**Background**

Drop-forging shops still have people carry glowing billets from furnace to press. Cell builders want to replace that job with a floor-standing six-axis robot, delivered with a billet tong and a protective heat cover. We sell through these builders. They need one complete machine that drops into many different cells and can be repaired on site.

**Goals**

- Carry 210 kg at the tool flange, tool included, with its centre of mass up to 200 mm ahead of the flange, anywhere in reach.
- Reach at least 2.4 m from the vertical turning axis to the wrist centre.
- Turn at least 165° each way about that axis, at 100°/s or more.
- Grip round bars of 20 to 75 mm and billets of up to 40 kg, and roll them 150° either way.
- Return to a taught point within ±0.5 mm.
- If power or air fails, hold both the arm's position and the billet.
- Past the ends of the main motions, catch the fully loaded arm mechanically at full speed, before it strikes itself.
- Let two people take the cover off without tools within an hour.

**Constraints**

- Billets at 1,250 °C, a hall at 45 °C, falling scale and hosing down (IP65). One billet every 30 s, two shifts a day.
- The foot stands on a concrete pad 1.1 m square.
- Complete mass at most 1.6 t, for the usual 2 t hall crane.
- Tool flange to ISO 9409-1-125-6-M10.
- Air at 6 bar. Power and control come from a separate cabinet, and all lines arrive at one place near the foot.
- 300 machines a year, at a works cost of at most €65,000 without the cabinet.
- We are machine builders with our own machining and plate shop. No single part may need more than €20,000 of dedicated tooling, and we have few fitters.

The designer's answer:

**What the load asks of the arm**

The worst case is the arm stretched out level with 210 kg whose centre of mass lies 200 mm ahead of the flange. I first consider a carriage on rails, which would keep the arm short, but a 1.1 m pad leaves no room for rails. So it is a serial arm on a fixed foot.

The shoulder sits 350 mm ahead of the waist. The lower arm is 1,150 long and the forearm 1,200, with its axis dropped 41. The shoulder stops 5° above level, where the wrist centre still reaches 2,696 mm. The flange is 215 beyond that.

The payload then hangs 2.76 m from the shoulder: 210 × 9.81 × 2.76 = 5.7 kN m. I estimate lower arm, forearm and wrist at 170, 200 and 55 kg, which add about 4.7 kN m. A 31 N m motor through 240:1 at 85 % gives 6.3 kN m, so the shoulder can't hold 10.4 alone. A larger motor would be a third size to buy and stock. Instead a gas-loaded hydraulic cylinder pulls on the lower arm. At an estimated 133 bar its 2,155 mm² pull with 28.7 kN on a 167 mm lever, which is 4.8 kN m. That leaves 5.6 for the motor.

The elbow motor could stay at the shoulder and work through a parallel link. That saves about 0.4 kN m there, but adds two large joints to seal against scale. I put the motor on the elbow axis.

**Two motors for six axes**

The cost limit and our few fitters decide this: one large size of motor serves A1 to A3 and one small size A4 to A6. Cycloidal reducers are bought, because they bring their own output bearings and little backlash. With one axis moving at its rated speed, no motor turns faster than 4,600 rpm, against 4,800 allowed.

| Axis | Needed, static | Rated |
|---|---|---|
| A2 | 5.6 kN m | 6.3 |
| A3 | about 4.3 kN m | 4.9 |
| A4, A5 | about 0.9 kN m | 1.07 |
| A6 | only loads off its axis | 0.84 |

A1 lifts nothing. Its 7.8 kN m peak turns about 3,100 kg m² up to 110°/s in some 0.8 s. The large brake holds 60 × 240 = 14.4 kN m at the shoulder, enough even if the balancer loses its gas.

**Keeping motors away from the billet**

Motors at the wrist would make short drives, but would sit beside the billet and add weight where it costs the shoulder most. So three small motors stand behind the elbow and drive three concentric shafts through the forearm: tubes of 45 × 4 and 30 × 4.5 round a 15 mm bar. Belts and mitre gears carry the motion on to A5 and A6. The aluminium forearm outgrows the steel shafts by about 0.4 mm in 40 K, so they are located at the wrist and have 1 mm of end play at the elbow. Thin bearings half way along tie them together. I estimate the first whirl at 5,100 rpm against 3,850 running, which is still to be tested.

**Castings and plate**

At 300 a year, with €20,000 of tooling per part, dies are out and sand patterns are in. Base, turret and lower arm are ductile iron, for stiffness at low cost. Elbow housing, forearm, fork and bend housing are A356, since iron is 2.6 times as dense and A2 has only 0.7 kN m to spare. Faces and bores get 3 mm of stock and the walls get draft.

The foot is a frame of laser-cut S235 under a deck that is faced after welding. Its 930 mm floor plate has four M20 bonded anchors on an 820 square. A shoulder buffer puts 29 kN m into it. Along a diagonal that is 29 / 1.16 = 25 kN on one anchor, ignoring dead weight. The anchors stand 140 mm from the pad's edge, so its concrete must still be checked for that.

**Stopping a loaded arm**

Rubber buffers would have to be far longer for the same energy. I use single-use crush tubes: 130 kN over 65 mm takes 8.45 kJ on A1 and A2, and 75 kN over 40 mm takes 3.0 kJ on A3. I estimate the demands at 8.3, 7.4 and 2.9 kJ. That leaves A1 and A3 too little for estimated masses, so before release their drives must be capped at 110 and 90°/s instead of 120 and 112. A1 then brings ½ × 3,100 × (2.09² − 1.92²) = 1.1 kJ less, and A3's payload alone ½ × 538 × (1.95² − 1.57²) = 0.4 kJ less, which leaves 7.2 and 2.5. A1 turns 370° in all, which a fixed stop can't allow, so its block drags a slider along a groove in the base.

**A tong that bites and keeps hold**

Hydraulic jaws would be smaller, but would bring oil to a 1,250 °C billet. Air at 6 bar on a 160 mm cylinder gives 11.3 kN. Over a 142 mm lever that is 1,606 N m, and 3.6 kN at the fork's outer end, 450 mm from the pivot. The rod side closes the jaw and is fed with the valve at rest. A holding valve on the cylinder keeps the grip if a tube bursts.

The upper jaw is a welded S355 box. The lower one is 25 mm 42CrMo4. Each grip bends its 32 mm deep root with about 1.4 kN m, or 330 MPa, half a million times a year, so it is milled all round. Its fatigue life when hot must be worked out before release. Fork and insert are grooved into studs and can be renewed. A phenolic laminate plate, good for about 120 °C, separates the tong from its aluminium adapter; if tests show more there, it must become silicone-glass.

**A cover that moves with it**

Sheet guards would need a sliding joint at every axis. Aluminised aramid folds, but doesn't stretch. So the suit has six sections in halves, and pleated bellows lie under the laps at shoulder, elbow and wrist. Hook-and-loop tape closes the back seams and the laps, cords tie the suit to the links, and a hoop carries the skirt. The cloth also keeps the motors' heat in. That is why the large motor's rated torque asks less than 15 kPa of its air gap.

**Lines, assembly and service**

Power, data and air enter one box at the base. Ten lines rise through the hollow waist reducer inside a guard tube, and six of them go on up the lower arm. One 40 mm hose carries air and switch leads to the tong.

The frame is anchored first. Base and turret, joined by the waist reducer, go on as a unit, then shoulder reducer, lower arm and balancer, then elbow, wrist with its shafts, belts and motors, then tong and suit. The balancer is pinned in without pressure. Turret and lower arm have M16 lifting threads, and 7 mm gauge holes at each joint reset the axes after a repair.

**Check against the brief**

- 210 kg anywhere: static torque met, with estimated masses; the tilting load on the wrist's bearings is to be tested. A fast stroke with a hot balancer loads the shoulder bearings with an estimated 13.9 of 15 kN m, my tightest margin there. On an estimate that stays open: the loads must be measured, or A1's peak torque capped. A catch on A1 brings 130 × 0.2 = 26 kN m, most of it through the same bearings; their maker must say whether they stand that once.
- Reach: met, 2,696 mm.
- Waist: met, ±185° at the capped 110°/s.
- Bars of 20 to 75 mm: met, about 12 to 85. Billets of 40 kg: at an assumed friction of 0.3 the jaws hold 2 × 0.3 × 3.6 = 2.2 kN along the bar, an estimated 1.8 times what a brake stop asks with 45 kg; grip on scale is to be tested.
- Roll: met, ±180° with the cover on. A4, A6 and their sum share that limit, because cloth and hose twist.
- ±0.5 mm: to be tested.
- Holding on failure: met for the arm, whose brake holds 14.4 against 10.4 kN m at the shoulder. The holding valve traps the tong's air, but how long that keeps the billet isn't shown; its leakage must be measured.
- Mechanical catch: missed at one end. The other ends have buffers, with only 2 % to spare on A1 and 3 % on A3, and over 15 % once capped, to be tested. With the elbow folded past about 157° a corner of the wrist's cover can hit the turret before the buffer just past 168° acts. Only the controller prevents that. Before release, the A3 buffer on that side must touch early enough to be spent by 155°, which costs the elbow about 26° of fold. Neither this change nor the speed caps are in the model yet: it still has 120 and 112°/s and the later buffer.
- Cover off in an hour: no tools needed, time to be tested.
- Heat, IP65 and the 30 s cycle: to be tested, above all motor temperature under the cloth.
- Pad: met by the 930 mm floor plate, though the connector box above it hangs out past the pad. Mass: met, an estimated 1,410 kg.
- Flange, air and single line entry: met.
- Cost: not costed, nor are the patterns quoted against €20,000 a part; both are due before release. Two motor sizes, bought reducers, sand castings and laser-cut plate serve it.

design.py (build123d, millimetres) builds the pieces and their assembly, and ends with product, the parts list, where each made piece names the folder of its shop programs. Its other words: bodies: what moves as one, the first standing still; joins: how the copies of a body hold; joints: a tree, each at 0 in the pose drawn; stops: copies that meet at the end of a range; loops: pins that close a linkage; couples: gears, screws, belts and cables; followers: pushed along until they touch; cables: drawn only; order: each copy with the way it comes from, and how far; show: about six seconds of the product at work; stands: false if it is held, hung or bolted down; mounted: what a wall, door or bench holds; along: threaded on before the wire is fixed; pushed: stays until it is moved on; slings: cloth or cord fast to two bodies; yearly: how many are made in a year; spec: the ratings, loads, sizes and flows of such a product; drives: what moves each axis; tools: tool points with their payload. Part 1 of 7:

FILE: design.py
"""Six-axis forging robot, 210 kg class, with a billet tong and an aluminised heat suit."""
from cmath import phase, rect
from collections import namedtuple
from functools import cache
from math import acos, asin, atan2, ceil, copysign, cos, degrees, dist, hypot, pi, radians, sin, sqrt, tan

from build123d import *


class Sizes:
    def __init__(self, **sizes):
        self.__dict__.update(sizes)


# ---------------------------------------------------------------- axes and pose
FRAME_H = 170                       # floor to the robot's foot
SHOULDER_X, SHOULDER_H = 350, 675   # A2 ahead of A1, and above the foot
ARM_L, FOREARM_L = 1150, 1200       # A2 to A3, A3 to the wrist centre
DROP = 41                           # A4 below A3
FLANGE_X = 215                      # wrist centre to the tool flange's face
ARM_Y = -185                        # the lower arm's seats, beside the arm plane
FRAME_TURN, BASE_TURN = -33, 12     # the base stands on the frame's diagonal
POSE = Sizes(a1=-BASE_TURN, a2=-129, a3=72, a4=0, a5=71, a6=-12)
RANGE = Sizes(a1=(-185, 185), a2=(-140, -5), a3=(-120, 168), a4=(-350, 350), a5=(-125, 125), a6=(-350, 350))

# Turns that point a piece's z ahead, back, to the near side, to the far side and down
AHEAD, BACK, NEAR, FAR, FLIP = Rot(0, 90, 0), Rot(0, -90, 0), Rot(90, 0, 0), Rot(-90, 0, 0), Rot(180, 0, 0)
FRAME = Rot(0, 0, FRAME_TURN)
BASE = Pos(0, 0, FRAME_H) * Rot(0, 0, BASE_TURN)
SHOULDER = Pos(SHOULDER_X, 0, FRAME_H + SHOULDER_H)
ARM = SHOULDER * Rot(0, POSE.a2, 0) * Pos(0, ARM_Y, 0) * NEAR
FORE = SHOULDER * Rot(0, POSE.a2, 0) * Pos(ARM_L, 0, 0) * Rot(0, POSE.a3, 0)
WRIST = FORE * Pos(FOREARM_L, 0, -DROP)
BEND = WRIST * Rot(0, POSE.a5, 0)
HAND = BEND * Rot(POSE.a6, 0, 0)

# ---------------------------------------------------------------- standard sizes
PITCH = {3: 0.5, 4: 0.7, 5: 0.8, 6: 1, 8: 1.25, 10: 1.5, 12: 1.75, 16: 2, 20: 2.5}
TAP_DRILL = {3: 2.5, 4: 3.3, 5: 4.2, 6: 5, 8: 6.8, 10: 8.5, 12: 10.2, 16: 14, 20: 17.5}
CLEARANCE = {3: 3.4, 4: 4.5, 5: 5.5, 6: 6.6, 8: 9, 10: 11, 12: 13.5, 16: 17.5, 20: 22}
HEAD = {3: 5.5, 4: 7, 5: 8.5, 6: 10, 8: 13, 10: 16, 12: 18, 16: 24, 20: 30}  # ISO 4762
COUNTERBORE = {4: 8, 6: 11, 8: 15, 10: 18, 12: 20, 16: 26, 20: 36}
SPANNER = {8: 13, 16: 24, 20: 30}
HEX_HEAD = {8: 5.3, 16: 10}  # ISO 4017
NUT_H = {12: 10.8, 16: 14.8, 20: 18}
WASHER = {8: (8.4, 16, 1.6), 10: (10.5, 20, 2), 12: (13, 24, 2.5), 16: (17, 30, 3), 20: (21, 37, 3),  # ISO 7089
          "heavy": (8.4, 21, 4), 15: (15.1, 21, 1), 30: (30.1, 37, 1), 45: (45.1, 55, 3)}  # DIN 7349, and shim rings
HEX_KEY = {3: 2.5, 4: 3, 5: 4, 6: 5, 8: 6, 10: 8, 12: 10, 16: 14, 20: 17}
FINE = 1.5                          # pitch of plugs, glands and sockets
SLIP, TIGHT, SHRINK = 0.04, 0.012, 0.05  # off a ground shaft that slips in; on a bearing's seat, k5 or M6; on a shaft that is shrunk in
KEY_FIT, PIN_PLAY = 0.02, 0.03      # off a shaft's keyway, P9; on the reamed hole that slips over a dowel
HUB_PLAY, RING_PLAY = 0.035, 0.025  # for retaining compound: in a keyed hub, and round a bearing in aluminium
LEAD = 0.6                          # lead-in chamfer
EDGE_BREAK = 0.3                    # on the open edges of floor plate, deck and jaw sides, which are drawn square
STOCK, DRAFT, FACE_DRAFT = 3, 1.5, 1.1  # on castings; the last on faces that are machined
PILOT_PLAY = (0.08, 0.0003)         # off a milled or turned spigot: so much, and a share of its diameter
RECESS = 4                          # a reducer's carrier sits so deep in its link
Bolts = namedtuple("Bolts", "d length count pcd start", defaults=(0,))
Bearing = namedtuple("Bearing", "name bore od width grams")
Key = namedtuple("Key", "w h length sunk")  # DIN 6885 A
Seal = namedtuple("Seal", "bore od width")  # DIN 3760 A
O_RING = Sizes(cord=3, groove=4, face=2.3, radial=2.5)  # ISO 3601-2: squeezed by 23 % on a face, by 17 % in a bore
LUG = Sizes(ring=11, t=1, barrel=5.6, neck=9, end=15)  # DIN 46234, M6, 6 mm2
CIRCLIP = {16: (15.2, 1), 20: (19, 1.2), 45: (42.5, 1.75)}  # DIN 471: groove and thickness
SNAP_RING = {15: (14.4, 1.2, 1.75), 30: (29, 1.5, 2.3)}  # Seeger SW: groove, thickness and width
EYEBOLT = (16, 24)                  # thread of a swivel lifting eye for 1000 kg, which is taken out after the lift
GAUGE_HOLE = (7, 10)                # H7, one in each link of a joint: the two pins of the mastering gauge enter only at A2 = -90, A3 = 90 and the others' 0
WAIST_GAUGE = 60                    # where A1's lie, from the front

# ---------------------------------------------------------------- floor frame and base. fixture: holes that hold a casting on the machine
FLOOR = Sizes(side=930, t=20, corner=20, window=480, anchors=820, anchor=20, stud=90, bonded=170)  # the studs are drawn from the floor up
DECK = Sizes(side=700, t=23, plate=25, window=380, fixture=Bolts(8, 0, 4, 520, 45))  # faced and drilled after welding
WALL_T = 15
GUSSET = Sizes(reach=95, land=10, at=325)
FOOT = Sizes(r=325, h=32, edge=8, bolts=Bolts(20, 55, 8, 580, 22.5), dowels=Bolts(16, 50, 2, 580, 90), eyes=Bolts(EYEBOLT[0], 0, 4, 580, 45))
DRUM = Sizes(r=246, top_r=240, h=219, pad=186, blend=22, wall=20, roof=180, fixture=(8, 202, (0, 100, 260)))
DRAIN = Sizes(turn=90, z=194, face=232, well=(140, 4), down=(9.5, 65))  # from under the A1 reducer to a plug in the drum
TUNNEL = Sizes(w=160, h=108, wall=18, end=-330, gap=7, seal=12)  # leads the harness from the connector box into the drum
BOX = Sizes(length=400, w=220, h=115, t=4, corner=50, bend=4, screws=[(-60, 55), (-60, -55), (-115, 0)], earth=(-90, 20))
HATCH = Sizes(x=-120, opening=(160, 146), lap=20, t=3)
ENTRY = Sizes(hole=74, lip=82, z=48, pcd=48, front=3, back=8)  # a rubber plate that seals and grips each cable
MOTOR_SOCKET = Sizes(at=(-131, 60), body=(124, 90, 22), window=(86, 72), holes=(110, 65), hood=(94, 82, 52))  # heavy-duty connector, size 32 B
DATA_SOCKET, AIR_INLET = (-230, 32), (-270, 32)

# ---------------------------------------------------------------- cycloidal reducers
# z runs from the output face. flange: from and to. input: (diameter, z where it ends). bore: diameter, from which z, key. tapped: depth of the carrier's threads
A1 = Sizes(ratio=57, od=440, body=380, length=130, flange=(40, 75), out=320, hollow=110, kg=80, rated=3136, peak=7840, speed=120,
           case=Bolts(12, 55, 16, 410, 11.25), carrier=Bolts(16, 60, 12, 270, 15), input=[(150, 150), (118, 158)], bore=(110, 20, None), tapped=32, face_ring=150)
A2 = Sizes(ratio=240, od=395, body=350, length=160, flange=(45, 85), out=295, hollow=0, kg=102, rated=7000, peak=17500, speed=115,
           case=Bolts(12, 60, 24, 372, 10), carrier=Bolts(16, 60, 18, 245, 10), input=[(60, 190)], bore=(32, 135, Key(10, 8, 45, 5)), tapped=32)
A3 = Sizes(ratio=210, od=328, body=282, length=135, flange=(35, 70), out=232, hollow=0, kg=57, rated=4900, peak=12250, speed=112,
           case=Bolts(12, 60, 20, 306, 12), carrier=Bolts(16, 60, 15, 190), input=[(30, 215), (55, 278)], bore=(32, 223, Key(10, 8, 45, 5)), tapped=32)
A4 = Sizes(ratio=81, od=238, body=196, length=75, flange=(20, 42), out=170, hollow=50, kg=17, rated=1070, peak=2675, speed=179,
           case=Bolts(10, 70, 12, 218, 15), carrier=Bolts(12, 80, 9, 135), input=[(66, 85)], bore=(45, 20, Key(6, 4, 32, 2.5)), tapped=0)
A5 = Sizes(ratio=81, od=204, body=168, length=68, flange=(50, 68), out=135, hollow=0, kg=12, rated=1070, peak=2675, speed=172,
           case=Bolts(8, 25, 12, 187, 15), carrier=Bolts(10, 75, 8, 110, 22.5), input=[(34, 63), (15 + TIGHT, 94)], bore=None, tapped=0, key=78)
A6 = Sizes(ratio=105, od=176, body=136, length=70, flange=(22, 40), out=112, hollow=0, kg=8, rated=840, peak=2000, speed=220,
           case=Bolts(8, 35, 12, 158, 15), carrier=Bolts(10, 25, 8, 60, 22.5), input=[(25, 136), (15 + TIGHT, 165)], bore=None, tapped=21, key=150.5, dowels=Bolts(10, 24, 2, 90))
FACE_H, INPUT_Z, CARRIER_GRIP = 8, 20, 2  # the carrier stands out of the case; the input begins; a carrier's through screws go so many diameters into their link
ON_MOTOR = (A2, A3)  # their input gear is fixed on the motor's shaft, and slides out of the reducer with it
OPEN_REDUCERS, CASE_RING = (A1, A2), 10  # these share the turret's grease, and have an O-ring so far behind their flange; the others come sealed and filled

# ---------------------------------------------------------------- end stops
# They meet 1 to 1.5 degrees past the controller's range. At rated speed and load, stretched out, arm, drive and weight bring 8.3 kJ to A1's, 7.4 to A2's and 2.9 to A3's;
# a buffer takes that without the brakes as it crushes, and is then renewed. It lies along a chord of the circle r.
Buffer = namedtuple("Buffer", "length stroke kn grams")
LONG_BUFFER, SHORT_BUFFER, BUFFER = Buffer(90, 65, 130, 250), Buffer(55, 40, 75, 120), Sizes(d=28, stud=(8, 12))
# Blocks lie on the reducers' flanges, on hardened dowels and under case screws. turns: their middles. half: half their angle. dowels: their angles to each side
# foot, step: the height of the seat of the screws' heads, and where it ends. wings: radius and half angle of a foot that is wider than its block
A1.stop = Sizes(turns=[0], half=16, outer=223, h=33, foot=20, step=0, r=205, dowels=[3.75], wings=None)
A2.stop = Sizes(turns=[55, 160], half=26.2, outer=245, h=38, foot=20, step=197, r=225, dowels=[7.5, 20.5], wings=None, buffer=LONG_BUFFER, flanks=[(0, 1), (1, -1)])
A3.stop = Sizes(turns=[-24], half=7, outer=212, h=28, foot=15, step=164, r=192, dowels=[9], wings=(169, 22), buffer=SHORT_BUFFER, flanks=[(0, 1), (0, -1)])
STOP_DOWEL, WING_FILLET = (12, 40), 7
STOP_HOLE = 12.2  # H7, in the blocks: the dowels only take the blow, so each has room for the scatter of the reducer's holes
DOG = Sizes(size=(40, 76, 32), lean=12, screws=Bolts(16, 35, 2, 30, 90), pad=46)  # two on the lower arm meet the buffers of A2 and A3
# A1's block drags the slider along a groove in the base, so that A1 makes more than a turn; the slider's buffers meet the groove's ends, and its outer wall takes their outward thrust
# steps: the radius inside which the slider is lower, and its height there
SLIDER = Sizes(track=203, r=A1.stop.r, groove=36, play=1, floor=192, h=62, steps=[(216, 48), (A1.body / 2 + 1, 29)], half=11.5, travel=34, buffer=LONG_BUFFER, z=14.5)
for stop in (SLIDER, A2.stop, A3.stop):
    stop.lean = degrees(asin(stop.buffer.length / 2 / stop.r))
A1.stop.lean = -SLIDER.lean

# ---------------------------------------------------------------- connectors
# No plug mates with a socket of another kind. collar: flats and height. barrel: thread and length. plug: its nut, from and to. outlet: diameter, height and reach. key: where the keying rib stands
Connector = namedtuple("Connector", "name poles thread collar barrel plug outlet key grams")
LARGE_POWER = Connector("Large power", "3 poles of 630 V 70 A, earth and 2 of 30 A", 25, (44, 5), (40, 30), (46, 14, 77), (38, 56, 58), 0, 700)
SMALL_POWER = Connector("Small power", "5 poles of 630 V 30 A and earth", 20, (27, 4), (23, 20), (28, 10, 50), (22, 38, 36), 0, 185)
SIGNAL = Connector("Signal", "12 poles of 60 V 3 A", 16, (21, 4), (17, 16), (22, 8, 40), (16, 31, 28), 0, 90)
DATA_LINK = Connector("Data", "17 poles of 125 V 7 A", 20, (27, 4), (23, 20), (28, 10, 50), (22, 38, 36), 120, 185)
RESOLVER_LINK = Connector("Resolver", "8 poles of 30 V 2 A, A-coded", 16, (19, 4), (12, 10), (15, 6, 48), None, 0, 40)
BUS_LINK = Connector("Bus", "5 poles of 60 V 4 A, B-coded", 16, (19, 4), (12, 10), (15, 6, 48), None, 135, 40)
SOCKET_DEEP = 9

# ---------------------------------------------------------------- servo motors
# z runs back from the mounting face. nm: rated and peak torque. slide: how far it shifts each way in the slots of its flange. Both run to 4800 rpm.
# The large one's rated torque asks 15 kPa of its air gap. relief: the length of the undercut at the stator's shoulder, where the boring bar doesn't reach
LARGE = Sizes(name="Large", square=180, flange=20, pilot=130, pilot_h=4, mount=Bolts(12, 40, 4, 215, 45), o_ring=136, shaft=32, shaft_l=58, key=Key(10, 8, 45, 5),
              front=Bearing("6207", 35, 72, 17, 290), rear=Bearing("6206", 30, 62, 16, 200), seal=Seal(35, 52, 7), housing=193, shield=18,
              stator=155, air=100, stack=(44, 184), relief=24, windings=15, rotor_seat=42, tie=Bolts(6, 35, 4, 169, 22.5), cap=158,
              brake=Sizes(od=146, h=50, seat=25, key=Key(8, 7, 20, 4), screws=Bolts(6, 60, 3, 130), nm=60, watts=35, grams=5200), kw=6.5, nm=(31, 95), power=LARGE_POWER, slide=0, grams=(13900, 6900))
SMALL = Sizes(name="Small", square=130, flange=14, pilot=110, pilot_h=3.5, mount=Bolts(8, 45, 4, 152, 45), o_ring=0, shaft=22, shaft_l=45, key=Key(6, 6, 32, 3.5),
              front=Bearing("6205", 25, 52, 15, 130), rear=Bearing("6204", 20, 47, 14, 105), seal=Seal(25, 40, 7), housing=112, shield=16,
              stator=110, air=66, stack=(37, 102), relief=0, windings=11, rotor_seat=31, tie=Bolts(4, 30, 4, 122, 22.5), cap=113,
              brake=Sizes(od=100, h=30, seat=17, key=Key(5, 5, 14, 3), screws=Bolts(4, 40, 3, 88), nm=18, watts=18, grams=1400), kw=3, nm=(10, 30), power=SMALL_POWER, slide=3, grams=(3700, 1250))
A3_MOUNT, A6_MOUNT = LARGE.mount._replace(length=50), SMALL.mount._replace(length=100)  # these go about two diameters into aluminium
STATOR = Sizes(shrink=0.09, shoulder=8, undercut=0.6, pin=(6, 14), pinned=4)  # shrunk in against a shoulder; a dowel through the wall holds it however warm the housing gets
RESOLVER = Sizes(od=52, air=32, bore=12, h=16)  # size 21
SPIGOT, CAP_WALL, CAP_FLANGE, AIR_GAP, WIRE_WAY = 4, 3.5, 7, 0.7, 8
WAVE = Sizes(room=2, t=0.5, w=3.5, waves=3, pressed=0.1)  # the spring behind the floating bearing
for size in (LARGE, SMALL):
    size.boss = size.seal.width + 2 + size.front.width       # the front bearing's back
    size.back = size.flange + size.housing                   # the housing's back
    size.seat = size.back + size.shield                      # the brake's seat
    size.roof = size.seat + size.brake.h + size.brake.screws.d + 2  # the cap's inside
    size.floating = size.seat - 4 - WAVE.room - size.rear.width  # the rear bearing's front
    size.sockets = size.back - 5 - ceil(size.power.thread / 2)
    size.front_tie = size.tie._replace(length=size.tie.length - 10)
FITTING = Sizes(thread=13.157, pitch=1.337, deep=7, union=20, hexagon=5.5, h=21)  # push-in, G1/4

# ---------------------------------------------------------------- turret and balancer
TURRET_Z = FRAME_H + DRUM.h - RECESS + A1.flange[1]
TURRET = Pos(0, 0, TURRET_Z)
A2_Z = FRAME_H + SHOULDER_H - TURRET_Z
RING = Sizes(r=228, h=135, room=198, roof=108, deck_end=95, pad=(210, 255, 95))
CHEEK = Sizes(r=215, near=ARM_Y + A2.flange[1], wall=-19, face=12, pad=160)
# z, x from and to, y from and to
NECK_ROWS = [(20, 110, 226, -70, 70), (80, 100, 310, -140, 130), (140, 100, 388, -140, 96), (200, 106, 462, -96, 30),
             (260, 114, 520, -94, 12), (320, 124, 548, -92, 9), (380, 140, 545, -90, 7)]
NECK_ROOM = [(45, 130, 235, -70, 60), (95, 125, 300, -120, 104), (145, 122, 366, -116, 66), (200, 127, 432, -76, 8), (255, 134, 488, -74, -8), (310, 143, 510, -72, -10)]
NECK_WINDOW, NECK_MIDDLE = [(142, 150), (280, 150), (142, 272)], -40
WAIST_GEARS = Sizes(module=3, wheel=78, pinion=22, face=30, backlash=0.2, screws=Bolts(8, 30, 6, 136), hub=48)
WAIST_CENTRES = WAIST_GEARS.module * (WAIST_GEARS.wheel + WAIST_GEARS.pinion) / 2
GUARD = Sizes(od=100, tight=0.08, bore=92, length=262, seal=Seal(100, 120, 12))
BALANCER = Sizes(bore=63, rod=35, stroke=235, closed=430, tube=75, pin=45, tight=0.06, deep=72, eye=80, eye_w=40, neck=44, base=21, piston=34, gland=40, port=16.7,
                 anchor=(-175, 85), crank=170, crank_turn=120, face=-307)  # its stroke reaches on through that of the buffers
# A compact hose, DN 10, 280 bar, that may be bent to R 50. It flexes in one plane, between R 80 and R 115, and runs straight out of its ferrules. turns: of its elbows, from x of turret and barrel
OIL_HOSE = Sizes(stud=12, hexagons=(45, 8), cone=(18, 11), nut=(22, 19), tube=12, bore=9, rise=29, bend=18, ferrule=(24, 56), straight=24, turns=(100, 70))  # 24 degree cones, 12 L
OIL_BLOCK = Sizes(at=(-115, -115), side=70, h=45, screws=[(25, 25), (-25, -25)], passages=(12, 10), port=16, port_z=21, stud=18, gauge=(40, 24))
ACCUMULATOR = Sizes(d=180, h=130, corner=60, neck=(36, 24), head=(30, 20), litres=2, charge=95, upright=105, burst=210, rated=250)  # bar at 20 C: empty, and with the arm upright
OIL_PLUG = Sizes(d=16, deep=12, head=(21, 3), spot=24, deck=(10, -150), cheek=146, fork=(-190, -272), bend=(75, 58))  # each gear room has two: new grease pushes the old out
RDC = Sizes(at=(-150, 45), size=(110, 130, 48), wall=9, floor=6, lid=5, screws=[(30, 0), (-30, 0)], lid_screws=(101, 121), board=(76, 96, 1.6), posts=(66, 86), post=10,
            corner=10, cord=2, land=2, groove=(2.7, 1.5), sockets=[(x, y) for x in (-26, 26) for y in (-30, 0, 30)] + [(0, 0)], bus=3, axes=(5, 4, 0, 1, 2, 6), coil=10)
BRACKET = Sizes(at=(10, -70), w=70, t=8, bend=12, foot=62, h=320, screws=[(-20, -46), (20, -46)], clip=(11, 305), shelf=(45, 4, 48))  # holds the harness above the waist
TURRET_EARTHS, TURRET_EYE = [(72, -25, -90), (-70, -45, 90)], (-149, 149)

# ---------------------------------------------------------------- lower arm: x toward the elbow, z from its seats toward the near side
ARM_PARTING, HUB_H, HUB_FLOOR, LID_T = 48, 95, 35, 3
SHOULDER_HUB = Sizes(x=0, r=185, room=138, lid=165, screws=Bolts(6, 12, 6, 306, 30), reducer=A2)
ELBOW_HUB = Sizes(x=ARM_L, r=150, room=112, lid=140, screws=Bolts(6, 12, 6, 254, 30), reducer=A3)
CRANK_BOSS, GATE_PAD = 36, 30
# x, half width, z from and to
BEAM_ROWS = [(50, 165, 4, 91), (200, 162, 2, 96), (350, 142, -1, 128), (500, 123, -2, 148), (650, 111, -2, 151), (800, 107, -2, 142), (950, 114, 1, 106), (1100, 132, 4, 91)]
BEAM_ROOM = [(110, 70, 40, 72), (246, 138, 18, 88), (382, 122, 14, 118), (518, 106, 13, 134), (654, 96, 13, 136), (790, 92, 13, 128), (926, 95, 16, 97), (1062, 58, 40, 72)]
# Where the skin slopes, a fixture hole starts on a flat cast pad. x, y of each pair of holes, and z of its pads
FIXTURE_ROWS, FIXTURE_PAD = [(225, 110, (4, 98)), (300, 50, (120,)), (900, 30, (125,)), (965, 75, (3, 100))], Sizes(r=10, root=14, h=12)
CLIP_AT, ARM_FIXTURE = [(380, 25), (800, 25)], [(x, side * y) for x, y, _ in FIXTURE_ROWS for side in (-1, 1)]
ARM_EARTHS = [(530, 5), (600, 5)]
CLIP = Sizes(d=45, od=50, w=15, leg=2, screw=31, end=39)

# ---------------------------------------------------------------- elbow and forearm
ELBOW = Sizes(near=ARM_Y + A3.flange[1], r=168, pad=(128, 100), rear=-172, rear_r=88, front=300, front_r=125, wall=14, spigot=100,
              belt_screws=Bolts(8, 25, 6, 140, 30), valve_pad=(170, 275, -88, 45, 128), valve=(210, -62), earth=(0, -110))
VALVE = Sizes(body=(67, 35, 22), holes=(11, -13), ports=11.25, port=13.157, exhausts=19.5, exhaust=9.728)  # 5/2, G1/4
FOREARM = Sizes(flange=25, spigot=(190, 6), screws=Bolts(12, 55, 12, 222, 15), od=(194, 168), wall=12, head=48)
BELT_CASE = Sizes(r=96, room=82, floor=16, h=69, arm=67, slot=46, plate=15, screws=Bolts(8, 30, 3, 178, 270), dowels=Bolts(6, 24, 2, 178, 135), bearing=Bearing("6909", 45, 68, 12, 130),
                  plate_bearing=Bearing("6906", 30, 47, 9, 45), end_play=1, spacer=66, window=(72, 9), jack=(8, 30, 9))  # end_play: the forearm outgrows its steel shafts by 0.4 in 40 K
BELT = Sizes(pitch=8, w=20, face=22, back=1.5, land=0.69, groove=(3.6, 5.4), tooth=(4.2, 1.9, 3), wrist=28, motor=24, large=40, centres=150.6)  # HTD 8M
OUTER_SHAFT = Sizes(od=45, wall=4, key=Key(6, 4, 22, 2.5))  # both tubes are honed to H8
MIDDLE_SHAFT = Sizes(od=30, wall=4.5, key=OUTER_SHAFT.key, end=4.5, seal=Seal(15, 21, 3))  # the seal in its mouth keeps the fork's grease out of the tube
INNER_SHAFT = Sizes(od=15, wall=0, tail=26, key=Key(5, 5, 22, 3), end=4)  # end: what stands out past gear or bearing, for a circlip
# Half way along, thin bearings tie the three shafts together, so that they first whirl at 5100 rpm; the inner one runs to 3850
STEADY = Sizes(x=320, inner=Bearing("6702", 15, 21, 4, 3.4), middle=Bearing("6706", 30, 37, 4, 8))

# ---------------------------------------------------------------- wrist: x from the wrist centre
FORK = Sizes(seat=-345, flange=(90, 28), gap=92, side=112, r=118, waist=58, front=-150, tail=-284, nose=(-134, 30), a5_apex=-272, a6_apex=-200, chamber=(-312, -161, 56, 42),
             rear_bearing=Bearing("6006", 30, 55, 13, 115), nose_bearing=Bearing("6202", 15, 35, 11, 45), support=Bearing("6819", 95, 120, 13, 300))
NOSE_PLATE = Sizes(od=56, hole=29, t=3, screws=Bolts(4, 12, 3, 46))  # takes the A6 gear's thrust from the nose bearing
MITRE = Sizes(module=2.5, teeth=26, face=14, back=55, toe=25, hub=30, backlash=0.25, shim=15, hollow=(42, 59))  # back: with the shim that sets the mesh
CARTRIDGE = Sizes(od=95, nose=60, floor=80, end=124, mouth=72, bearing=Bearing("6202", 15, 35, 11, 45), screws=Bolts(5, 55, 4, 83, 45))
WRIST_KEY, SHIM_T = Key(5, 5, 25, 3), WASHER[MITRE.shim][2]
PULLEY_HUB = 8
IDLER = Sizes(pivot=(-138, 45), arm=36, turn=11, w=18, t=20, roller=52, axle=12, stud=(8, 12), screw=(8, 35))  # swung in to tension a wrist belt, and clamped by its screw
COVER = Sizes(r=111, waist=56, tail=-280, bulge=(-108, 44, 50), h=55, wall=6, screws=[(-330, 0), (-122, 0), (115, 0)], boss=8)
HUB = Sizes(r=74, near=-62, far=87, neck=60, flare=(90, 118), room=36, face=150)
TOOL_FLANGE = Sizes(od=160, h=25, pilot=(80, 8), screws=Bolts(10, 30, 6, 125, 30), dowel=(10, 60), pinned=13)  # ISO 9409-1-125-6-M10
DOWEL_SLOT = Sizes(long=12, deep=14)  # along the radius: the flange's recess centres it on the carrier, and the two dowels only take the torque

# ---------------------------------------------------------------- tong: x from the wrist centre along the flange's axis
ADAPTER_H, INSULATOR_H = 25, 10
ADAPTER = Sizes(side=176, corner=16, spigot=63, bore=45, screws=Bolts(12, 50, 4, 204, 45))  # the finished tong is screwed on from behind
TONG = Sizes(rear=FLANGE_X + ADAPTER_H + INSULATOR_H, front=625, half=148, low=-118, high=98, plate=12, wall=6, roof=66, slot=502, notch=-96, bend=8)
SHIELD = Sizes(t=2, upper=335, lower=305, step=42, screw=(547, 16), tab=(8, 12), liner=3)
JAW_FLANGE = Sizes(w=150, low=-70, high=118, t=(25, 20), corner=6, screw=12, screws=[(y, z) for y in (-55, 55) for z in (-45, 45)], windows=((80, 126), (56, 116)), middle=12)
UPPER_JAW = Sizes(core=60, side=5, outline=[(670, 82), (1050, 38), (1092, 38), (1145, 28), (1145, -28), (862, -28, 2), (862, -48), (670, -62)], bolt=1070,
                  window=[(682, 68), (1035, 27), (1035, 2), (858, -15), (836, -38), (682, -49)])  # a welded box, its hollow
# The insert's toothed tail is let into the jaw, and faces the tip at every opening
INSERT = Sizes(tail=(862, -50), slope=4, step=988, outline=[(988, -50), (1074, -50, 12), (1090, -62), (1130, -62), (1143, -50), (1143, -28), (862, -28, 4)])
CHEEKS = Sizes(t=20, outline=[(432, -118), (440, -152), (530, -172), (566, -162), (620, -118)])
JAW_PIVOT, JAW_T, JAW_GAP, JAW_BUSH = (540, -142), 25, 26, (20, 23)
LOWER_JAW = [(536, 19), (574, 19), (566, -118), (864, -151), (864, -179), (595, -153), (545, -168), (513, -158)]  # milled all round, as every grip bends it
JAW_TIP = Sizes(root=820, shoulder=864, throat=900, end=990, half=60, stem=26, low=-182, top=-137, stem_top=-146, step=(935, -153), screw=(841, -163), dowels=[(828, -161), (854, -165)], dowel=(8, 50))
TIP_DOWEL_HOLE, DOWEL_FIT = 7.98, 0.01  # reamed under size, so that the m6 dowels stay tight in the hot tip
CYLINDER = Sizes(bore=160, side=178, length=121, stroke=30, bolts=142, screw=12, rod=40, shoulder=16, ports=(17, 30), port=16.7, z=0, opening=48, driver=13)  # compact
# Grooves along and across leave studs that bite into the hot billet whichever way it hangs: the first of each row, and how many
TEETH = Sizes(w=5, deep=2, pitch=8, tip=[(884, 6), (943, 5)], prong=(31, 4), tail=(6, 15), nose=(1098, 4), lanes=(6, 7))
BANJO = Sizes(d=24, h=26, z=16, inlet=(14, 26), pilot=(9, 20))
CLEVIS = Sizes(w=50, h=35, back=16, pin=56, pin_d=16, screw=16)
BULKHEAD_T = 10
BULKHEAD_X = JAW_PIVOT[0] + CYLINDER.stroke // 2 - CLEVIS.pin - CYLINDER.shoulder - CYLINDER.stroke
HOSE = Sizes(d=40, gland=(305, 68), thread=32, bore=26, bend=28, socket=(8, 22), grip=0.4, turn=42)  # a corrugated conduit: at each end a locking ring grips it
HOSE_BRACKET = Sizes(at=(240, 59), t=6, foot=34, h=62, axis=36, sides=(-26, 60), screws=[(32, -23), (51, -23)])  # on the elbow's valve pad

# ---------------------------------------------------------------- hoop and cords of the suit
HOOP = Sizes(rod=12, stay=20, x=(-345, 730), y=438, corner=330, z=24, stays=(22.5, 135), thread=20)
CORD, NECK_CORD_LEAF = 4, 4  # the wrist cord lies in the fold behind this leaf of its bellows: the leaves before it let A4 twist the sleeve
STRAP = Sizes(x=930, w=20, t=2, buckle=(34, 5, 24))

# ---------------------------------------------------------------- cables
CABLE = Sizes(large=11, small=9, signal=6, earth=5, lead=2.5, air=8, pilot=4, oil=17, power=28, data=16)
CABLE_TIE = Sizes(at=(-675, -425, 135), way=(-0.6, -0.35, -0.7), turn=150, air=33, d=2.5)

# ---------------------------------------------------------------- heat suit
CLOTH = 1                  # aluminised aramid
PLEAT, ELASTIC = 60, 14    # pitch of the pleats at a gather, half width of its elastic
FLANK = 3                  # a fold dies out at so many times its width
# A row crosses the arm plane from x, z on the front seam to x, z on the back seam. Then come the cloth's depth
# on the near side and on the far side and how full the section is (2 an ellipse, 4 nearly square).
LOWER_ROWS = [  # from the floor under the waist
    (765, 435, -380, 435, 490, 470, 2.8), (755, 510, -365, 510, 500, 470, 3.1), (722, 585, -312, 585, 490, 460, 3.4),
    (680, 660, -305, 660, 475, 445, 3.3), (630, 730, -298, 730, 460, 430, 3.3), (628, 800, -192, 800, 450, 420, 3.2),
    (630, 870, -182, 870, 440, 410, 3.2), (570, 1005, -188, 878, 430, 390, 3.2), (492, 1135, -194, 886, 420, 340, 3),
    (430, 1258, -200, 894, 412, 290, 3), (308, 1393, -206, 902, 406, 250, 3)]
UPPER_ROWS = [  # from the elbow, x along the forearm
    (125, -590, -600, -590, 402, 230, 3), (158, -470, -545, -470, 405, 230, 2.8), (195, -350, -440, -350, 400, 250, 2.7),
    (205, -343, -455, -284, 405, 330, 2.5), (211, -334, -540, -208, 410, 400, 2.4), (217, -324, -545, -72, 415, 450, 2.4),
    (224, -311, -475, 70, 420, 480, 2.6), (231, -296, -310, 178, 420, 500, 3.2), (236, -273, -128, 234, 420, 500, 3.5),
    (252, -248, 27, 257, 405, 470, 3.4), (283, -233, 168, 198, 340, 340, 3), (320, -224, 320, 157, 225, 215, 2.6),
    (410, -230, 410, 140, 205, 200, 2.5), (500, -224, 500, 107, 190, 190, 2.4), (590, -216, 590, 95, 175, 175, 2.4),
    (680, -211, 680, 103, 165, 165, 2.4), (770, -180, 770, 88, 165, 165, 2.4), (860, -176, 860, 88, 190, 190, 3),
    (950, -165, 950, 86, 204, 204, 3.3), (1035, -127, 1035, 45, 210, 210, 4.4), (1048, -132, 1104, 82, 214, 214, 4),
    (1062, -146, 1185, 92, 220, 220, 4.2), (1075, -168, 1278, 60, 220, 220, 4.2), (1088, -186, 1346, -6, 218, 218, 4),
    (1102, -200, 1376, -96, 210, 210, 3.8), (1116, -214, 1390, -168, 198, 198, 3.4), (1130, -230, 1380, -230, 178, 178, 3)]
SUIT_COLUMNS = list(zip(*LOWER_ROWS, *[(*tuple((FORE * Pos(r[0], 0, r[1])).position)[::2], *tuple((FORE * Pos(r[2], 0, r[3])).position)[::2], *r[4:]) for r in UPPER_ROWS]))
Section = namedtuple("Section", "frame first last")  # from one row to another
SKIRT, SHOULDER_HOOD, ARM_SLEEVE = Section(Location(), 0, 6), Section(FORE, 6, 11), Section(FORE, 11, 13)
ELBOW_HOOD, FOREARM_SLEEVE, WRIST_HOOD = Section(FORE, 13, 22), Section(FORE, 22, 30), Section(FORE, 30, 37)
# Aramid doesn't stretch. At each joint the edges of two sections lie over a shut concertina of a lighter cloth, which opens as the joint moves
# It lies up (1) or down (-1) the suit from its row; its outer folds keep inside the creases, and its inner folds (back, front, near, far and the corners' radius) outside the links and cables.
LEAF, LEAF_PITCH, FOLD_POINTS = 0.5, 3, 28
SHOULDER_BELLOWS = Sizes(row=11, way=1, sections=(SHOULDER_HOOD, ARM_SLEEVE), leaves=14, inset=28, bore=(-245, 295, 345, 165, 200))
ELBOW_BELLOWS = Sizes(row=13, way=-1, sections=(ARM_SLEEVE, ELBOW_HOOD), leaves=18, inset=13, bore=(-278, 210, 345, 180, 200))
WRIST_BELLOWS = Sizes(row=30, way=-1, sections=(FOREARM_SLEEVE, WRIST_HOOD), leaves=28, inset=12, bore=(-62, 62, 171, 171, 14))
CELL = 32  # between the creases of the foil
FOLD_LINES = [(0, 0.4), (0.8, 0.6), (-0.8, 0.6), (2, 1), (-2, 1)]  # creases beside a crest, and the room that each needs, in widths of the fold
TUCK, TAIL_X, TAIL_Z = 25, 380, 455  # the shoulder hood's tail inside the skirt
HOSE_SLIT = {-1: (-280, 2135, -213, 2192, -130, 2242, -56, 48), 1: (-265, 2165, -225, 2200, -190, 2235, 8, 45)}  # the hose comes out of the seam, and presses the near panel in
# Folds, in the side view of the pose: x, z of start, middle and end, then height and width. The far side repeats them
FOLDS = [
    # skirt
    (-265, 655, -75, 620, 115, 520, 36, 26), (-355, 525, -210, 540, -25, 490, 23, 20), (-220, 685, -30, 645, 160, 565, 29, 18),
    (-30, 700, 110, 695, 240, 660, 29, 22), (-85, 795, -35, 720, -20, 645, 29, 20), (35, 835, 70, 770, 50, 715, 23, 18),
    (105, 830, 155, 745, 225, 730, 21, 18), (170, 695, 250, 760, 305, 845, 29, 22), (40, 630, 250, 590, 450, 505, 29, 20),
    (110, 575, 210, 510, 395, 485, 26, 17), (240, 655, 390, 575, 530, 515, 18, 24), (350, 845, 485, 705, 675, 525, 34, 26),
    (435, 840, 530, 720, 580, 625, 21, 18), (530, 670, 625, 600, 720, 545, 26, 18), (515, 805, 560, 750, 585, 690, 21, 16),
    (-300, 745, -245, 710, -165, 675, 26, 18), (-265, 770, -185, 765, -115, 715, 29, 18), (-135, 855, -115, 765, -55, 670, 26, 17),
    (-220, 650, -180, 630, -200, 585, 18, 16), (-75, 455, 210, 460, 485, 460, 16, 18), (295, 720, 390, 635, 505, 555, 13, 22),
    (605, 760, 645, 680, 735, 560, 18, 14), (-345, 475, -285, 430, -225, 390, 18, 16), (520, 460, 625, 490, 740, 500, 16, 14),
    (-50, 482, 170, 484, 395, 474, 7, 7), (620, 470, 690, 468, 745, 470, 6, 7),  # the seam of the hem
    (120, 832, 140, 826, 170, 826, 6, 6), (165, 826, 345, 853, 530, 815, 7, 6),  # the seam under the shoulder
    # shoulder hood
    (30, 1030, 15, 925, 95, 850, 34, 20), (-25, 995, -35, 910, 5, 855, 21, 16), (80, 940, 150, 950, 185, 1005, 23, 17),
    (110, 1060, 220, 1050, 315, 1015, 23, 17), (300, 1060, 455, 1030, 620, 920, 31, 20), (275, 1050, 380, 1115, 485, 1135, 26, 20),
    (125, 1070, 265, 1130, 405, 1155, 21, 18), (145, 1120, 250, 1190, 355, 1230, 21, 20), (345, 1215, 405, 1175, 480, 1145, 26, 17),
    (215, 1255, 330, 1255, 470, 1225, 21, 18), (455, 900, 530, 935, 605, 940, 29, 20), (360, 1015, 430, 945, 480, 840, 21, 22),
    (200, 935, 315, 960, 420, 925, 52, 90), (200, 925, 205, 875, 200, 825, 10, 15), (255, 935, 255, 890, 260, 840, 10, 15),
    (530, 835, 580, 845, 620, 845, 21, 16), (380, 1095, 480, 1100, 550, 1035, 21, 18), (-30, 1125, 30, 1065, 75, 1035, -18, 20),
    # arm sleeve
    (-255, 1305, -180, 1140, -105, 950, 47, 38), (-165, 1345, -110, 1170, -65, 1000, 31, 20), (-100, 1410, -65, 1195, 40, 1045, -26, 28),
    (-285, 1225, -235, 1050, -135, 915, 18, 16), (-45, 1165, 55, 1185, 120, 1170, 26, 18), (30, 1140, 120, 1190, 225, 1260, 29, 18),
    (-85, 1465, 0, 1340, 145, 1290, 31, 22), (130, 1290, 200, 1325, 245, 1370, 23, 18), (15, 1535, 105, 1430, 140, 1325, 26, 22),
    (140, 1430, 210, 1395, 270, 1355, 21, 22), (-20, 1605, 130, 1535, 275, 1430, 26, 20), (-65, 1550, -15, 1480, 65, 1465, 21, 17),
    (20, 1665, 55, 1605, 75, 1560, 18, 16), (105, 1615, 270, 1435, 440, 1240, 16, 18), (-70, 1135, -30, 1065, 20, 1020, 23, 17),
    (180, 1485, 250, 1435, 325, 1385, 13, 14), (-130, 1455, -130, 1335, -105, 1205, 18, 14),
    # elbow hood
    (-445, 1865, -405, 1710, -390, 1500, 34, 20), (-575, 1755, -540, 1615, -510, 1480, 29, 22), (-570, 1730, -490, 1730, -440, 1710, 18, 18),
    (-640, 1600, -540, 1505, -485, 1385, 31, 18), (-490, 1450, -405, 1505, -225, 1500, 29, 20), (-440, 1410, -355, 1380, -275, 1370, 29, 18),
    (-630, 1410, -535, 1370, -430, 1320, 26, 18), (-580, 1295, -505, 1300, -435, 1275, 18, 16), (-435, 1240, -340, 1305, -225, 1360, 26, 18),
    (-375, 1865, -310, 1965, -230, 1935, 23, 18), (-360, 1840, -280, 1875, -230, 1925, 21, 16), (-230, 1930, -225, 1820, -195, 1760, 21, 18),
    (-195, 1760, -135, 1780, -90, 1860, 18, 16), (-185, 1980, -145, 1880, -105, 1810, 18, 18), (-250, 1640, -190, 1560, -130, 1490, 26, 17),
    (-210, 1685, -155, 1600, -105, 1535, 23, 17), (-135, 1700, -95, 1750, -75, 1680, 21, 18), (-85, 1860, -65, 1715, -35, 1610, 26, 17),
    (-65, 1820, -35, 1815, -20, 1800, 18, 15), (-60, 1760, -15, 1775, 10, 1755, 21, 15), (-50, 1700, -5, 1715, 30, 1705, 21, 15),
    (-360, 1805, -285, 1710, -225, 1620, 13, 26), (-330, 1535, -275, 1560, -240, 1605, 18, 18), (-515, 1900, -540, 1805, -590, 1705, 18, 20),
    (-225, 2145, -180, 2100, -155, 2045, 18, 15), (-470, 1850, -500, 1790, -545, 1730, 16, 14), (-360, 1975, -300, 2040, -230, 2055, 18, 14),
    (-235, 2030, -215, 1930, -215, 1830, 16, 14), (-600, 1490, -560, 1440, -495, 1400, 18, 14), (-545, 1245, -450, 1225, -350, 1260, 18, 14),
    (-50, 1870, -25, 1860, -10, 1885, 16, 12), (-60, 1795, -30, 1792, -5, 1780, -10, 8), (-50, 1735, -15, 1740, 15, 1728, -10, 8),
    (-80, 1860, -168, 1752, -255, 1647, 6, 5), (-255, 1647, -279, 1578, -295, 1513, 6, 5), (-570, 1745, -440, 1880, -320, 2030, 6, 5), (-320, 2035, -280, 2042, -235, 2035, 6, 5),  # its seams
    # forearm sleeve
    (-140, 2185, -120, 2135, -80, 2150, 18, 14), (-115, 2105, -30, 2080, 60, 2100, 18, 18), (-20, 2235, 40, 2185, 90, 2125, 16, 16),
    (-60, 2360, 25, 2350, 90, 2335, 23, 14), (-40, 2325, 45, 2300, 90, 2250, 18, 14), (-10, 2375, 35, 2435, 65, 2495, 16, 14),
    (85, 2490, 115, 2405, 130, 2325, 21, 14), (140, 2455, 165, 2360, 195, 2300, 18, 16), (115, 2285, 155, 2240, 175, 2200, 16, 16),
    (-75, 2010, -5, 1985, 65, 2040, 13, 22), (225, 2430, 245, 2400, 230, 2345, 13, 14), (50, 2495, 25, 2440, -10, 2380, 13, 10),
    (70, 2555, 110, 2555, 160, 2520, 10, 9), (125, 2525, 200, 2490, 275, 2440, 12, 9), (160, 2570, 225, 2545, 270, 2495, 12, 9),
    (-85, 2370, -115, 2315, -145, 2260, 16, 12), (125, 2215, 150, 2170, 120, 2100, 12, 14), (40, 1970, 70, 2020, 110, 2090, 12, 12),
    (-125, 2020, -90, 1965, -75, 1910, 12, 14), (-220, 2025, -100, 1915, -15, 1870, 13, 10), (-185, 2130, -165, 2085, -155, 2035, 13, 11),
    # wrist hood
    (230, 2760, 230, 2670, 290, 2555, 21, 13), (325, 2745, 275, 2650, 315, 2580, 20, 13), (295, 2800, 320, 2760, 305, 2710, 13, 12),
    (355, 2820, 350, 2720, 335, 2610, 18, 13), (405, 2820, 385, 2695, 400, 2575, 21, 14), (450, 2810, 420, 2720, 435, 2605, 17, 13),
    (490, 2795, 460, 2700, 465, 2605, 16, 12), (185, 2630, 205, 2685, 200, 2730, 13, 12), (270, 2590, 370, 2575, 495, 2630, 13, 12),
    (505, 2765, 515, 2710, 495, 2640, 12, 10), (210, 2735, 190, 2685, 185, 2640, 10, 10), (415, 2545, 435, 2560, 455, 2580, 30, 14),  # the last: the point of its mouth
]
# Elastic gathers: x, z of both ends, the pleats' height and how far they run out
GATHERS = [
    (35, 1680, -255, 1305, 16, 55), (-475, 1930, -360, 1840, 14, 45), (-75, 835, 120, 835, 12, 35), (-330, 510, -50, 480, 9, 22),
    (395, 470, 625, 485, 9, 22),
]

# ---------------------------------------------------------------- features
def polar(r, angle):
    return r * cos(radians(angle)), r * sin(radians(angle))


def bolt_circle(bolts, at=Location()):
    return [at * Pos(*polar(bolts.pcd / 2, bolts.start + k * 360 / bolts.count)) for k in range(bolts.count)]


def four(w, h, at=Location()):
    return [at * Pos(x * w / 2, y * h / 2) for x, y in ((1, 1), (-1, 1), (-1, -1), (1, -1))]


def up(z):
    return Pos(0, 0, z)


def outline(corners, radius=0, plane=Plane.XY):
    """A sketch through corners, which are rounded by a radius: the one for all, or their own as a third number."""
    with BuildSketch(plane) as sketch:
        Polygon(*[corner[:2] for corner in corners], align=None)
        for x, y, r in ((*corner, radius)[:3] for corner in corners):
            if r:
                fillet(sketch.vertices().sort_by_distance((x, y))[0], r)
    return sketch.sketch


def stepped(start, outside, inside=(), lead=LEAD):
    """The corners (r, z) of a round piece from its steps (diameter, z where it ends), with a lead-in on each outside corner."""
    def side(steps):
        return [complex(d / 2, z) for (d, end), begin in zip(steps, [start] + [z for _, z in steps]) if end != begin for z in (begin, end)]
    loop, corners = side(list(outside)) + side(list(inside) or [(0, outside[-1][1])])[::-1], []
    for a, b, c in zip(loop[-1:] + loop, loop, loop[1:] + loop[:1]):
        size = min(lead, abs(b - a) / 3, abs(c - b) / 3) if b.real and phase((c - b) / (b - a)) > 0 else 0
        corners += [b + (a - b) / abs(a - b) * size, b + (c - b) / abs(c - b) * size] if size > 0.25 else [b]
    return [(p.real, p.imag) for p in corners]


def revolved(corners, radius=0):
    with BuildPart() as body:
        revolve(outline(corners, radius, Plane.XZ), Axis.Z)
    return body.part


def turned(start, outside, inside=(), lead=LEAD):
    return revolved(stepped(start, outside, inside, lead))


def spigot_d(d):
    """A spigot for a seat of this size."""
    return round(d - PILOT_PLAY[0] - PILOT_PLAY[1] * d, 2)


def join(shape, *places):
    with Locations(*places or [Location()]):
        add(shape)


def cut(shape, *places):
    with Locations(*places or [Location()]):
        add(shape, mode=Mode.SUBTRACT)


# Cutters reach down from z = 0
@cache
def hole(d, depth):
    return turned(-depth, [(d, 0)], lead=0)


@cache
def seat(*steps):
    """A bore in steps (diameter, depth), with a lead-in at its mouth."""
    mouth = steps[0][0] / 2
    walls = [(d / 2, -z) for (d, depth), top in zip(steps, [LEAD] + [depth for _, depth in steps]) for z in (top, depth)]
    return revolved([(0, 0), (mouth + LEAD, 0), *walls, (0, walls[-1][1])])


@cache
def tapped(d, engaged, spare=0):
    """A blind thread for a screw that goes in so far, with the rest of its tap hole. spare: a shorter run-out of each, in a thin wall."""
    thread = engaged + spare if spare else ceil(engaged + 2 * PITCH[d])
    r, depth = TAP_DRILL[d] / 2, thread + (spare or ceil(2 * PITCH[d]))
    return revolved([(0, 0), (d / 2, 0), (d / 2, -thread), (r, -thread), (r, -depth), (0, -depth - r * tan(radians(20)))])


@cache
def sunk(d, head, depth):
    """A clearance hole whose counterbore takes the screw's head."""
    return turned(-depth, [(CLEARANCE[d], -head), (COUNTERBORE[d], 0)], lead=0)


def on_rim(r, turn, z):
    """A place on a drum about z, looking outward."""
    return Rot(0, 0, turn) * Pos(r, 0, z) * AHEAD


def gauge_hole():
    d, deep = GAUGE_HOLE
    return turned(-deep, [(d, STOCK)], lead=0)


def sector(inner, outer, half):
    """A piece of a ring, about x."""
    with BuildSketch() as sketch:
        add(outline([(0, 0), polar(2 * outer, -half), polar(2 * outer, half)]))
        Circle(outer, mode=Mode.INTERSECT)
        Circle(inner, mode=Mode.SUBTRACT)
    return sketch.sketch


def face_groove(bore):
    """For an O-ring of this bore."""
    return turned(-O_RING.face, [(bore + 2 * O_RING.groove, 0)], [(bore, 0)], lead=0)


def stock_above(d, high=4 * STOCK):
    """The casting's stock on a face at z = 0."""
    return turned(0, [(d, high)], lead=0)


@cache
def make_key(key):
    """It lies along z, sunk into a shaft whose surface is at x = 0."""
    with BuildPart() as part:
        with BuildSketch(Plane.YZ.offset(-key.sunk)):
            SlotOverall(key.length, key.w, rotation=90)
        extrude(amount=key.h)
    return part.part


def key_seat(key):
    return make_key(key._replace(w=key.w - KEY_FIT))


def hub_keyway(bore, key, start, end):
    with BuildPart() as keyway:
        with Locations((0, 0, start)):
            Box(bore / 2 + key.h - key.sunk + 0.3, key.w + SLIP, end - start, align=(Align.MIN, Align.CENTER, Align.MIN))
    return keyway.part


def oval(plane, left, right, low, high, full):
    """A section of a casting, widest on the parting line from left to right. full: 2 an ellipse, 4 nearly square."""
    middle, half, edges = (left + right) / 2, (right - left) / 2, []
    for rise in (high, low):
        lean = abs(rise) * tan(radians(2 * DRAFT))
        units = [(cos(t) / (r := (abs(cos(t)) ** full + abs(sin(t)) ** full) ** (1 / full)), sin(t) / r) for t in (k * pi / 12 for k in range(13))]
        points = [plane.from_local_coords((middle + (half - lean * v) * u, rise * v)) for u, v in units]
        ways = [(plane.x_dir * -lean + plane.y_dir * rise * way) * (pi / 12) for way in (1, -1)]
        edges.append(Edge.make_spline(points, ways, parameters=list(range(13)), scale=False))
    return Wire(edges)


def taper(length):
    return abs(length) * tan(radians(DRAFT))


def ridge(r):
    """Draft for a round face that stands square to the parting: more stock on its middle line, along x."""
    with BuildPart() as stock:
        extrude(outline([(-r, -1), (r, -1), (r, 0.2), (0, 0.2 + r * tan(radians(FACE_DRAFT))), (-r, 0.2)], plane=Plane.YZ), r, both=True)
        add(turned(-1, [(2 * r - 0.4, r)], lead=0), mode=Mode.INTERSECT)
    return stock.part


# ---------------------------------------------------------------- floor frame and base
ON_DECK = FRAME.inverse() * BASE

BOX_AT = BASE * Pos(TUNNEL.end - TUNNEL.gap, 0, 0)
BOX_SIDE = Pos(0, -BOX.w / 2, 0) * NEAR
WALL_H = FRAME_H - FLOOR.t - DECK.t
BASE_GAUGE, BASE_DRAIN = on_rim(DRUM.top_r, WAIST_GAUGE, DRAIN.z), on_rim(DRAIN.face, DRAIN.turn, DRAIN.z)
BASE_FIXTURE = [Pos(*polar(DRUM.fixture[1], turn)) for turn in DRUM.fixture[2]]
SLIDER_NOSE = SLIDER.r + rect(SLIDER.buffer.length - BUFFER.d / 2, radians(90 + SLIDER.lean))  # the centre of its buffer's dome
GROOVE_HALF = SLIDER.travel + SLIDER.half + degrees(phase(SLIDER_NOSE) - (SLIDER.groove - BUFFER.d) / 2 / SLIDER.track)


def make_floor_plate():
    with BuildPart() as plate:
        with BuildSketch():
            RectangleRounded(FLOOR.side, FLOOR.side, FLOOR.corner)
            Circle(FLOOR.window / 2, mode=Mode.SUBTRACT)
            with Locations(*four(FLOOR.anchors, FLOOR.anchors)):
                Circle(CLEARANCE[FLOOR.anchor] / 2, mode=Mode.SUBTRACT)
        extrude(amount=FLOOR.t)
        cut(hole(CLEARANCE[DECK.fixture.d], FLOOR.t), *bolt_circle(DECK.fixture, up(FLOOR.t)))  # inside the frame, for the deck's fixture
    return plate.part


@cache
def make_frame_wall():
    with BuildPart() as wall:
        Box(DECK.side - WALL_T, WALL_H, WALL_T, align=Align.MIN)
    return wall.part


@cache
def make_gusset():
    high = FRAME_H - FLOOR.t
    with BuildPart() as gusset:
        extrude(outline([(0, 0), (GUSSET.reach, 0), (GUSSET.reach, GUSSET.land), (GUSSET.land, high), (0, high)]), WALL_T)
    return gusset.part


def make_deck():
    top = up(DECK.t - FRAME_H) * ON_DECK
    with BuildPart() as deck:
        with BuildSketch():
            Rectangle(DECK.side, DECK.side)
            Circle(DECK.window / 2, mode=Mode.SUBTRACT)
        extrude(amount=DECK.t)
        cut(hole(FOOT.bolts.d, DECK.t), *bolt_circle(FOOT.bolts, top))
        cut(hole(FOOT.dowels.d, DECK.t), *bolt_circle(FOOT.dowels, top))
        cut(hole(CLEARANCE[DECK.fixture.d], DECK.t), *bolt_circle(DECK.fixture, up(DECK.t)))
        cut(hole(8, DECK.t), *[top * BASE.inverse() * BOX_AT * Pos(*at) for at in BOX.screws])
        cut(hole(6, DECK.t), top * BASE.inverse() * BOX_AT * Pos(*BOX.earth))
    return deck.part


def arch(half, high, low, start, end, radius):
    """A drafted block along x with a round back."""
    with BuildPart() as block:
        extrude(outline([(-half, low), (half, low), (half - taper(high - low), high, radius), (taper(high - low) - half, high, radius)], plane=Plane.YZ.offset(start)), end - start, dir=(1, 0, 0))
        split(bisect_by=Plane((start, 0, low), z_dir=(1, 0, -taper(1))))
    return block.part


@cache
def base_casting():
    """The pattern's body, and its core."""
    shoulder, room = DRUM.h - 7, DRUM.r - DRUM.wall
    with BuildPart() as body:
        revolve(outline([(0, -STOCK), (FOOT.r, -STOCK), (FOOT.r - taper(FOOT.h), FOOT.h, FOOT.edge), (DRUM.r, FOOT.h, DRUM.blend), (DRUM.top_r, shoulder, 14),
                         (DRUM.pad + 8, shoulder, 6), (DRUM.pad, DRUM.h + STOCK), (0, DRUM.h + STOCK)], plane=Plane.XZ), Axis.Z)
        add(arch(TUNNEL.w / 2, TUNNEL.h, -STOCK, TUNNEL.end, -room + 20, 2 * TUNNEL.wall))
    with BuildPart() as core:
        hub = GUARD.od / 2 - STOCK
        revolve(outline([(0, -45), (room - 3, -45), (room, -STOCK), (room - 6, DRUM.roof, 25), (hub, DRUM.roof), (hub, DRUM.h + STOCK), (hub - 2, DRUM.h + 30), (0, DRUM.h + 30)], plane=Plane.XZ), Axis.Z)
        add(arch(TUNNEL.w / 2 - TUNNEL.wall, TUNNEL.h - TUNNEL.wall, -STOCK, TUNNEL.end - 30, -room + 30, TUNNEL.wall))
    return body.part, [core.part]


def slider_groove():
    with BuildSketch() as sketch:
        SlotArc(Edge.make_circle(SLIDER.track, start_angle=180 - GROOVE_HALF, end_angle=180 + GROOVE_HALF), SLIDER.groove)
    return sketch.sketch


def drain_passage():
    r, spot, deep = OIL_PLUG.d / 2, OIL_PLUG.spot / 2, DRAIN.face - DRAIN.down[1] + 5
    core, thread_end = r - FINE / 2, -OIL_PLUG.deep - 2 * FINE
    return revolved([(0, 4 * STOCK), (spot, 4 * STOCK), (spot, 0), (r, 0), (r, thread_end), (core, thread_end), (core, -deep), (0, -deep - core * tan(radians(31)))])


def make_base():
    body, cores = base_casting()
    with BuildPart() as base:
        add(body)
        add(cores, mode=Mode.SUBTRACT)
        split(bisect_by=Plane.XY)
        cut(stock_above(2 * FOOT.r), up(DRUM.h))
        cut(seat((A1.out, RECESS)), up(DRUM.h))
        cut(sunk(A1.carrier.d, 6, DRUM.h), *bolt_circle(A1.carrier, up(DRUM.roof - 4) * FLIP))
        cut(sunk(FOOT.bolts.d, 2, FOOT.h), *bolt_circle(FOOT.bolts, up(FOOT.h)))
        cut(hole(CLEARANCE[DRUM.fixture[0]], 60), *[up(DRUM.h) * at for at in BASE_FIXTURE])
        cut(hole(FOOT.dowels.d + PIN_PLAY, FOOT.h), *bolt_circle(FOOT.dowels, up(FOOT.h)))
        cut(hole(FOOT.eyes.d, FOOT.h), *bolt_circle(FOOT.eyes, up(FOOT.h)))
        extrude(up(SLIDER.floor) * slider_groove(), SLIDER.h, dir=(0, 0, 1), mode=Mode.SUBTRACT)
        cut(hole(*DRAIN.well), up(DRUM.h - RECESS))
        cut(seat((GUARD.od, DRUM.h)), up(DRUM.h - RECESS - DRAIN.well[1]))
        cut(hole(DRAIN.down[0], DRUM.h - DRAIN.z), Pos(*polar(DRAIN.down[1], DRAIN.turn), DRUM.h))
        cut(drain_passage(), BASE_DRAIN)
        cut(gauge_hole(), BASE_GAUGE)
    return base.part


def make_guard_tube():
    """It stands in the base, carries the turret's seal and keeps the harness off the gears."""
    return turned(0, [(GUARD.od + GUARD.tight, GUARD.length)], [(GUARD.bore, GUARD.length)], lead=1)


def make_box_tray():
    half, t, r = BOX.w / 2, BOX.t, BOX.bend
    with BuildPart() as tray:
        extrude(outline([(-half, BOX.h), (-half, 0, r + t), (half, 0, r + t), (half, BOX.h), (half - t, BOX.h), (half - t, t, r), (t - half, t, r), (t - half, BOX.h)], plane=Plane.YZ), BOX.length, dir=(-1, 0, 0))
        extrude(outline([(0, 0), (0, BOX.h), (-BOX.length, BOX.h, BOX.corner), (-BOX.length, 0)], plane=Plane.XZ), BOX.w, both=True, mode=Mode.INTERSECT)
        with BuildSketch(Plane(BOX_SIDE)):
            with Locations(MOTOR_SOCKET.at):
                RectangleRounded(*MOTOR_SOCKET.window, 3)
        extrude(amount=-t, mode=Mode.SUBTRACT)
        cut(hole(4, t), *four(*MOTOR_SOCKET.holes, BOX_SIDE * Pos(*MOTOR_SOCKET.at)))
        cut(hole(DATA_LINK.thread, t), BOX_SIDE * Pos(*DATA_SOCKET))
        cut(hole(FITTING.thread, t), BOX_SIDE * Pos(*AIR_INLET))
        cut(hole(CLEARANCE[8], t), *[Pos(*at, t) for at in BOX.screws])
        cut(hole(CLEARANCE[6], t), Pos(*BOX.earth, t))
    return tray.part


LID_SCREWS = [Pos(x * (HATCH.opening[0] + HATCH.lap) / 2, y * (HATCH.opening[1] + HATCH.lap) / 2) for x in (-1, 0, 1) for y in (-1, 0, 1) if x or y]
BOX_ENTRY = Pos(-BOX.t, 0, ENTRY.z) * AHEAD * Rot(0, 0, 90)


def make_box_top():
    """It is seam-welded into the tray all round."""
    t, r, back, half = BOX.t, BOX.bend, -BOX.length, BOX.w / 2 - BOX.t
    with BuildPart() as top:
        extrude(outline([(0, t), (0, BOX.h, r + t), (back, BOX.h, BOX.corner), (back, t), (back + t, t), (back + t, BOX.h - t, BOX.corner - t), (-t, BOX.h - t, r), (-t, t)], plane=Plane.XZ), half, both=True)
        extrude(outline([(-half, t, r), (half, t, r), (half, 2 * BOX.h), (-half, 2 * BOX.h)], plane=Plane.YZ), 2 * BOX.length, both=True, mode=Mode.INTERSECT)
        with BuildSketch(Plane.XY.offset(BOX.h)):
            with Locations((HATCH.x, 0)):
                RectangleRounded(*HATCH.opening, 8)
        extrude(amount=-t, mode=Mode.SUBTRACT)
        cut(hole(5, t), *[Pos(HATCH.x, 0, BOX.h) * at for at in LID_SCREWS])
        cut(hole(ENTRY.hole, t), BOX_ENTRY * up(t))
    return top.part


def make_box_lid():
    with BuildPart() as lid:
        with BuildSketch():
            RectangleRounded(*[side + 2 * HATCH.lap for side in HATCH.opening], HATCH.lap / 2)
            with Locations(*LID_SCREWS):
                Circle(CLEARANCE[5] / 2, mode=Mode.SUBTRACT)
        extrude(amount=HATCH.t)
    return lid.part


# ---------------------------------------------------------------- end stops
def stop_seats(reducer):
    return [up(reducer.flange[0]) * Rot(0, 0, turn) * FLIP for turn in reducer.stop.turns]


def under_stop(reducer, place, block):
    p, stop = (block.inverse() * place).position, reducer.stop
    return abs(degrees(atan2(p.Y, p.X))) < (stop.wings[1] if stop.wings else stop.half)


def case_screws(reducer, stop):
    """The places on a reducer's flange of the screws that hold a stop block too, or of the others."""
    return [at * FLIP for at in bolt_circle(reducer.case, up(reducer.flange[0])) if any(under_stop(reducer, at, block) for block in stop_seats(reducer)) == stop]
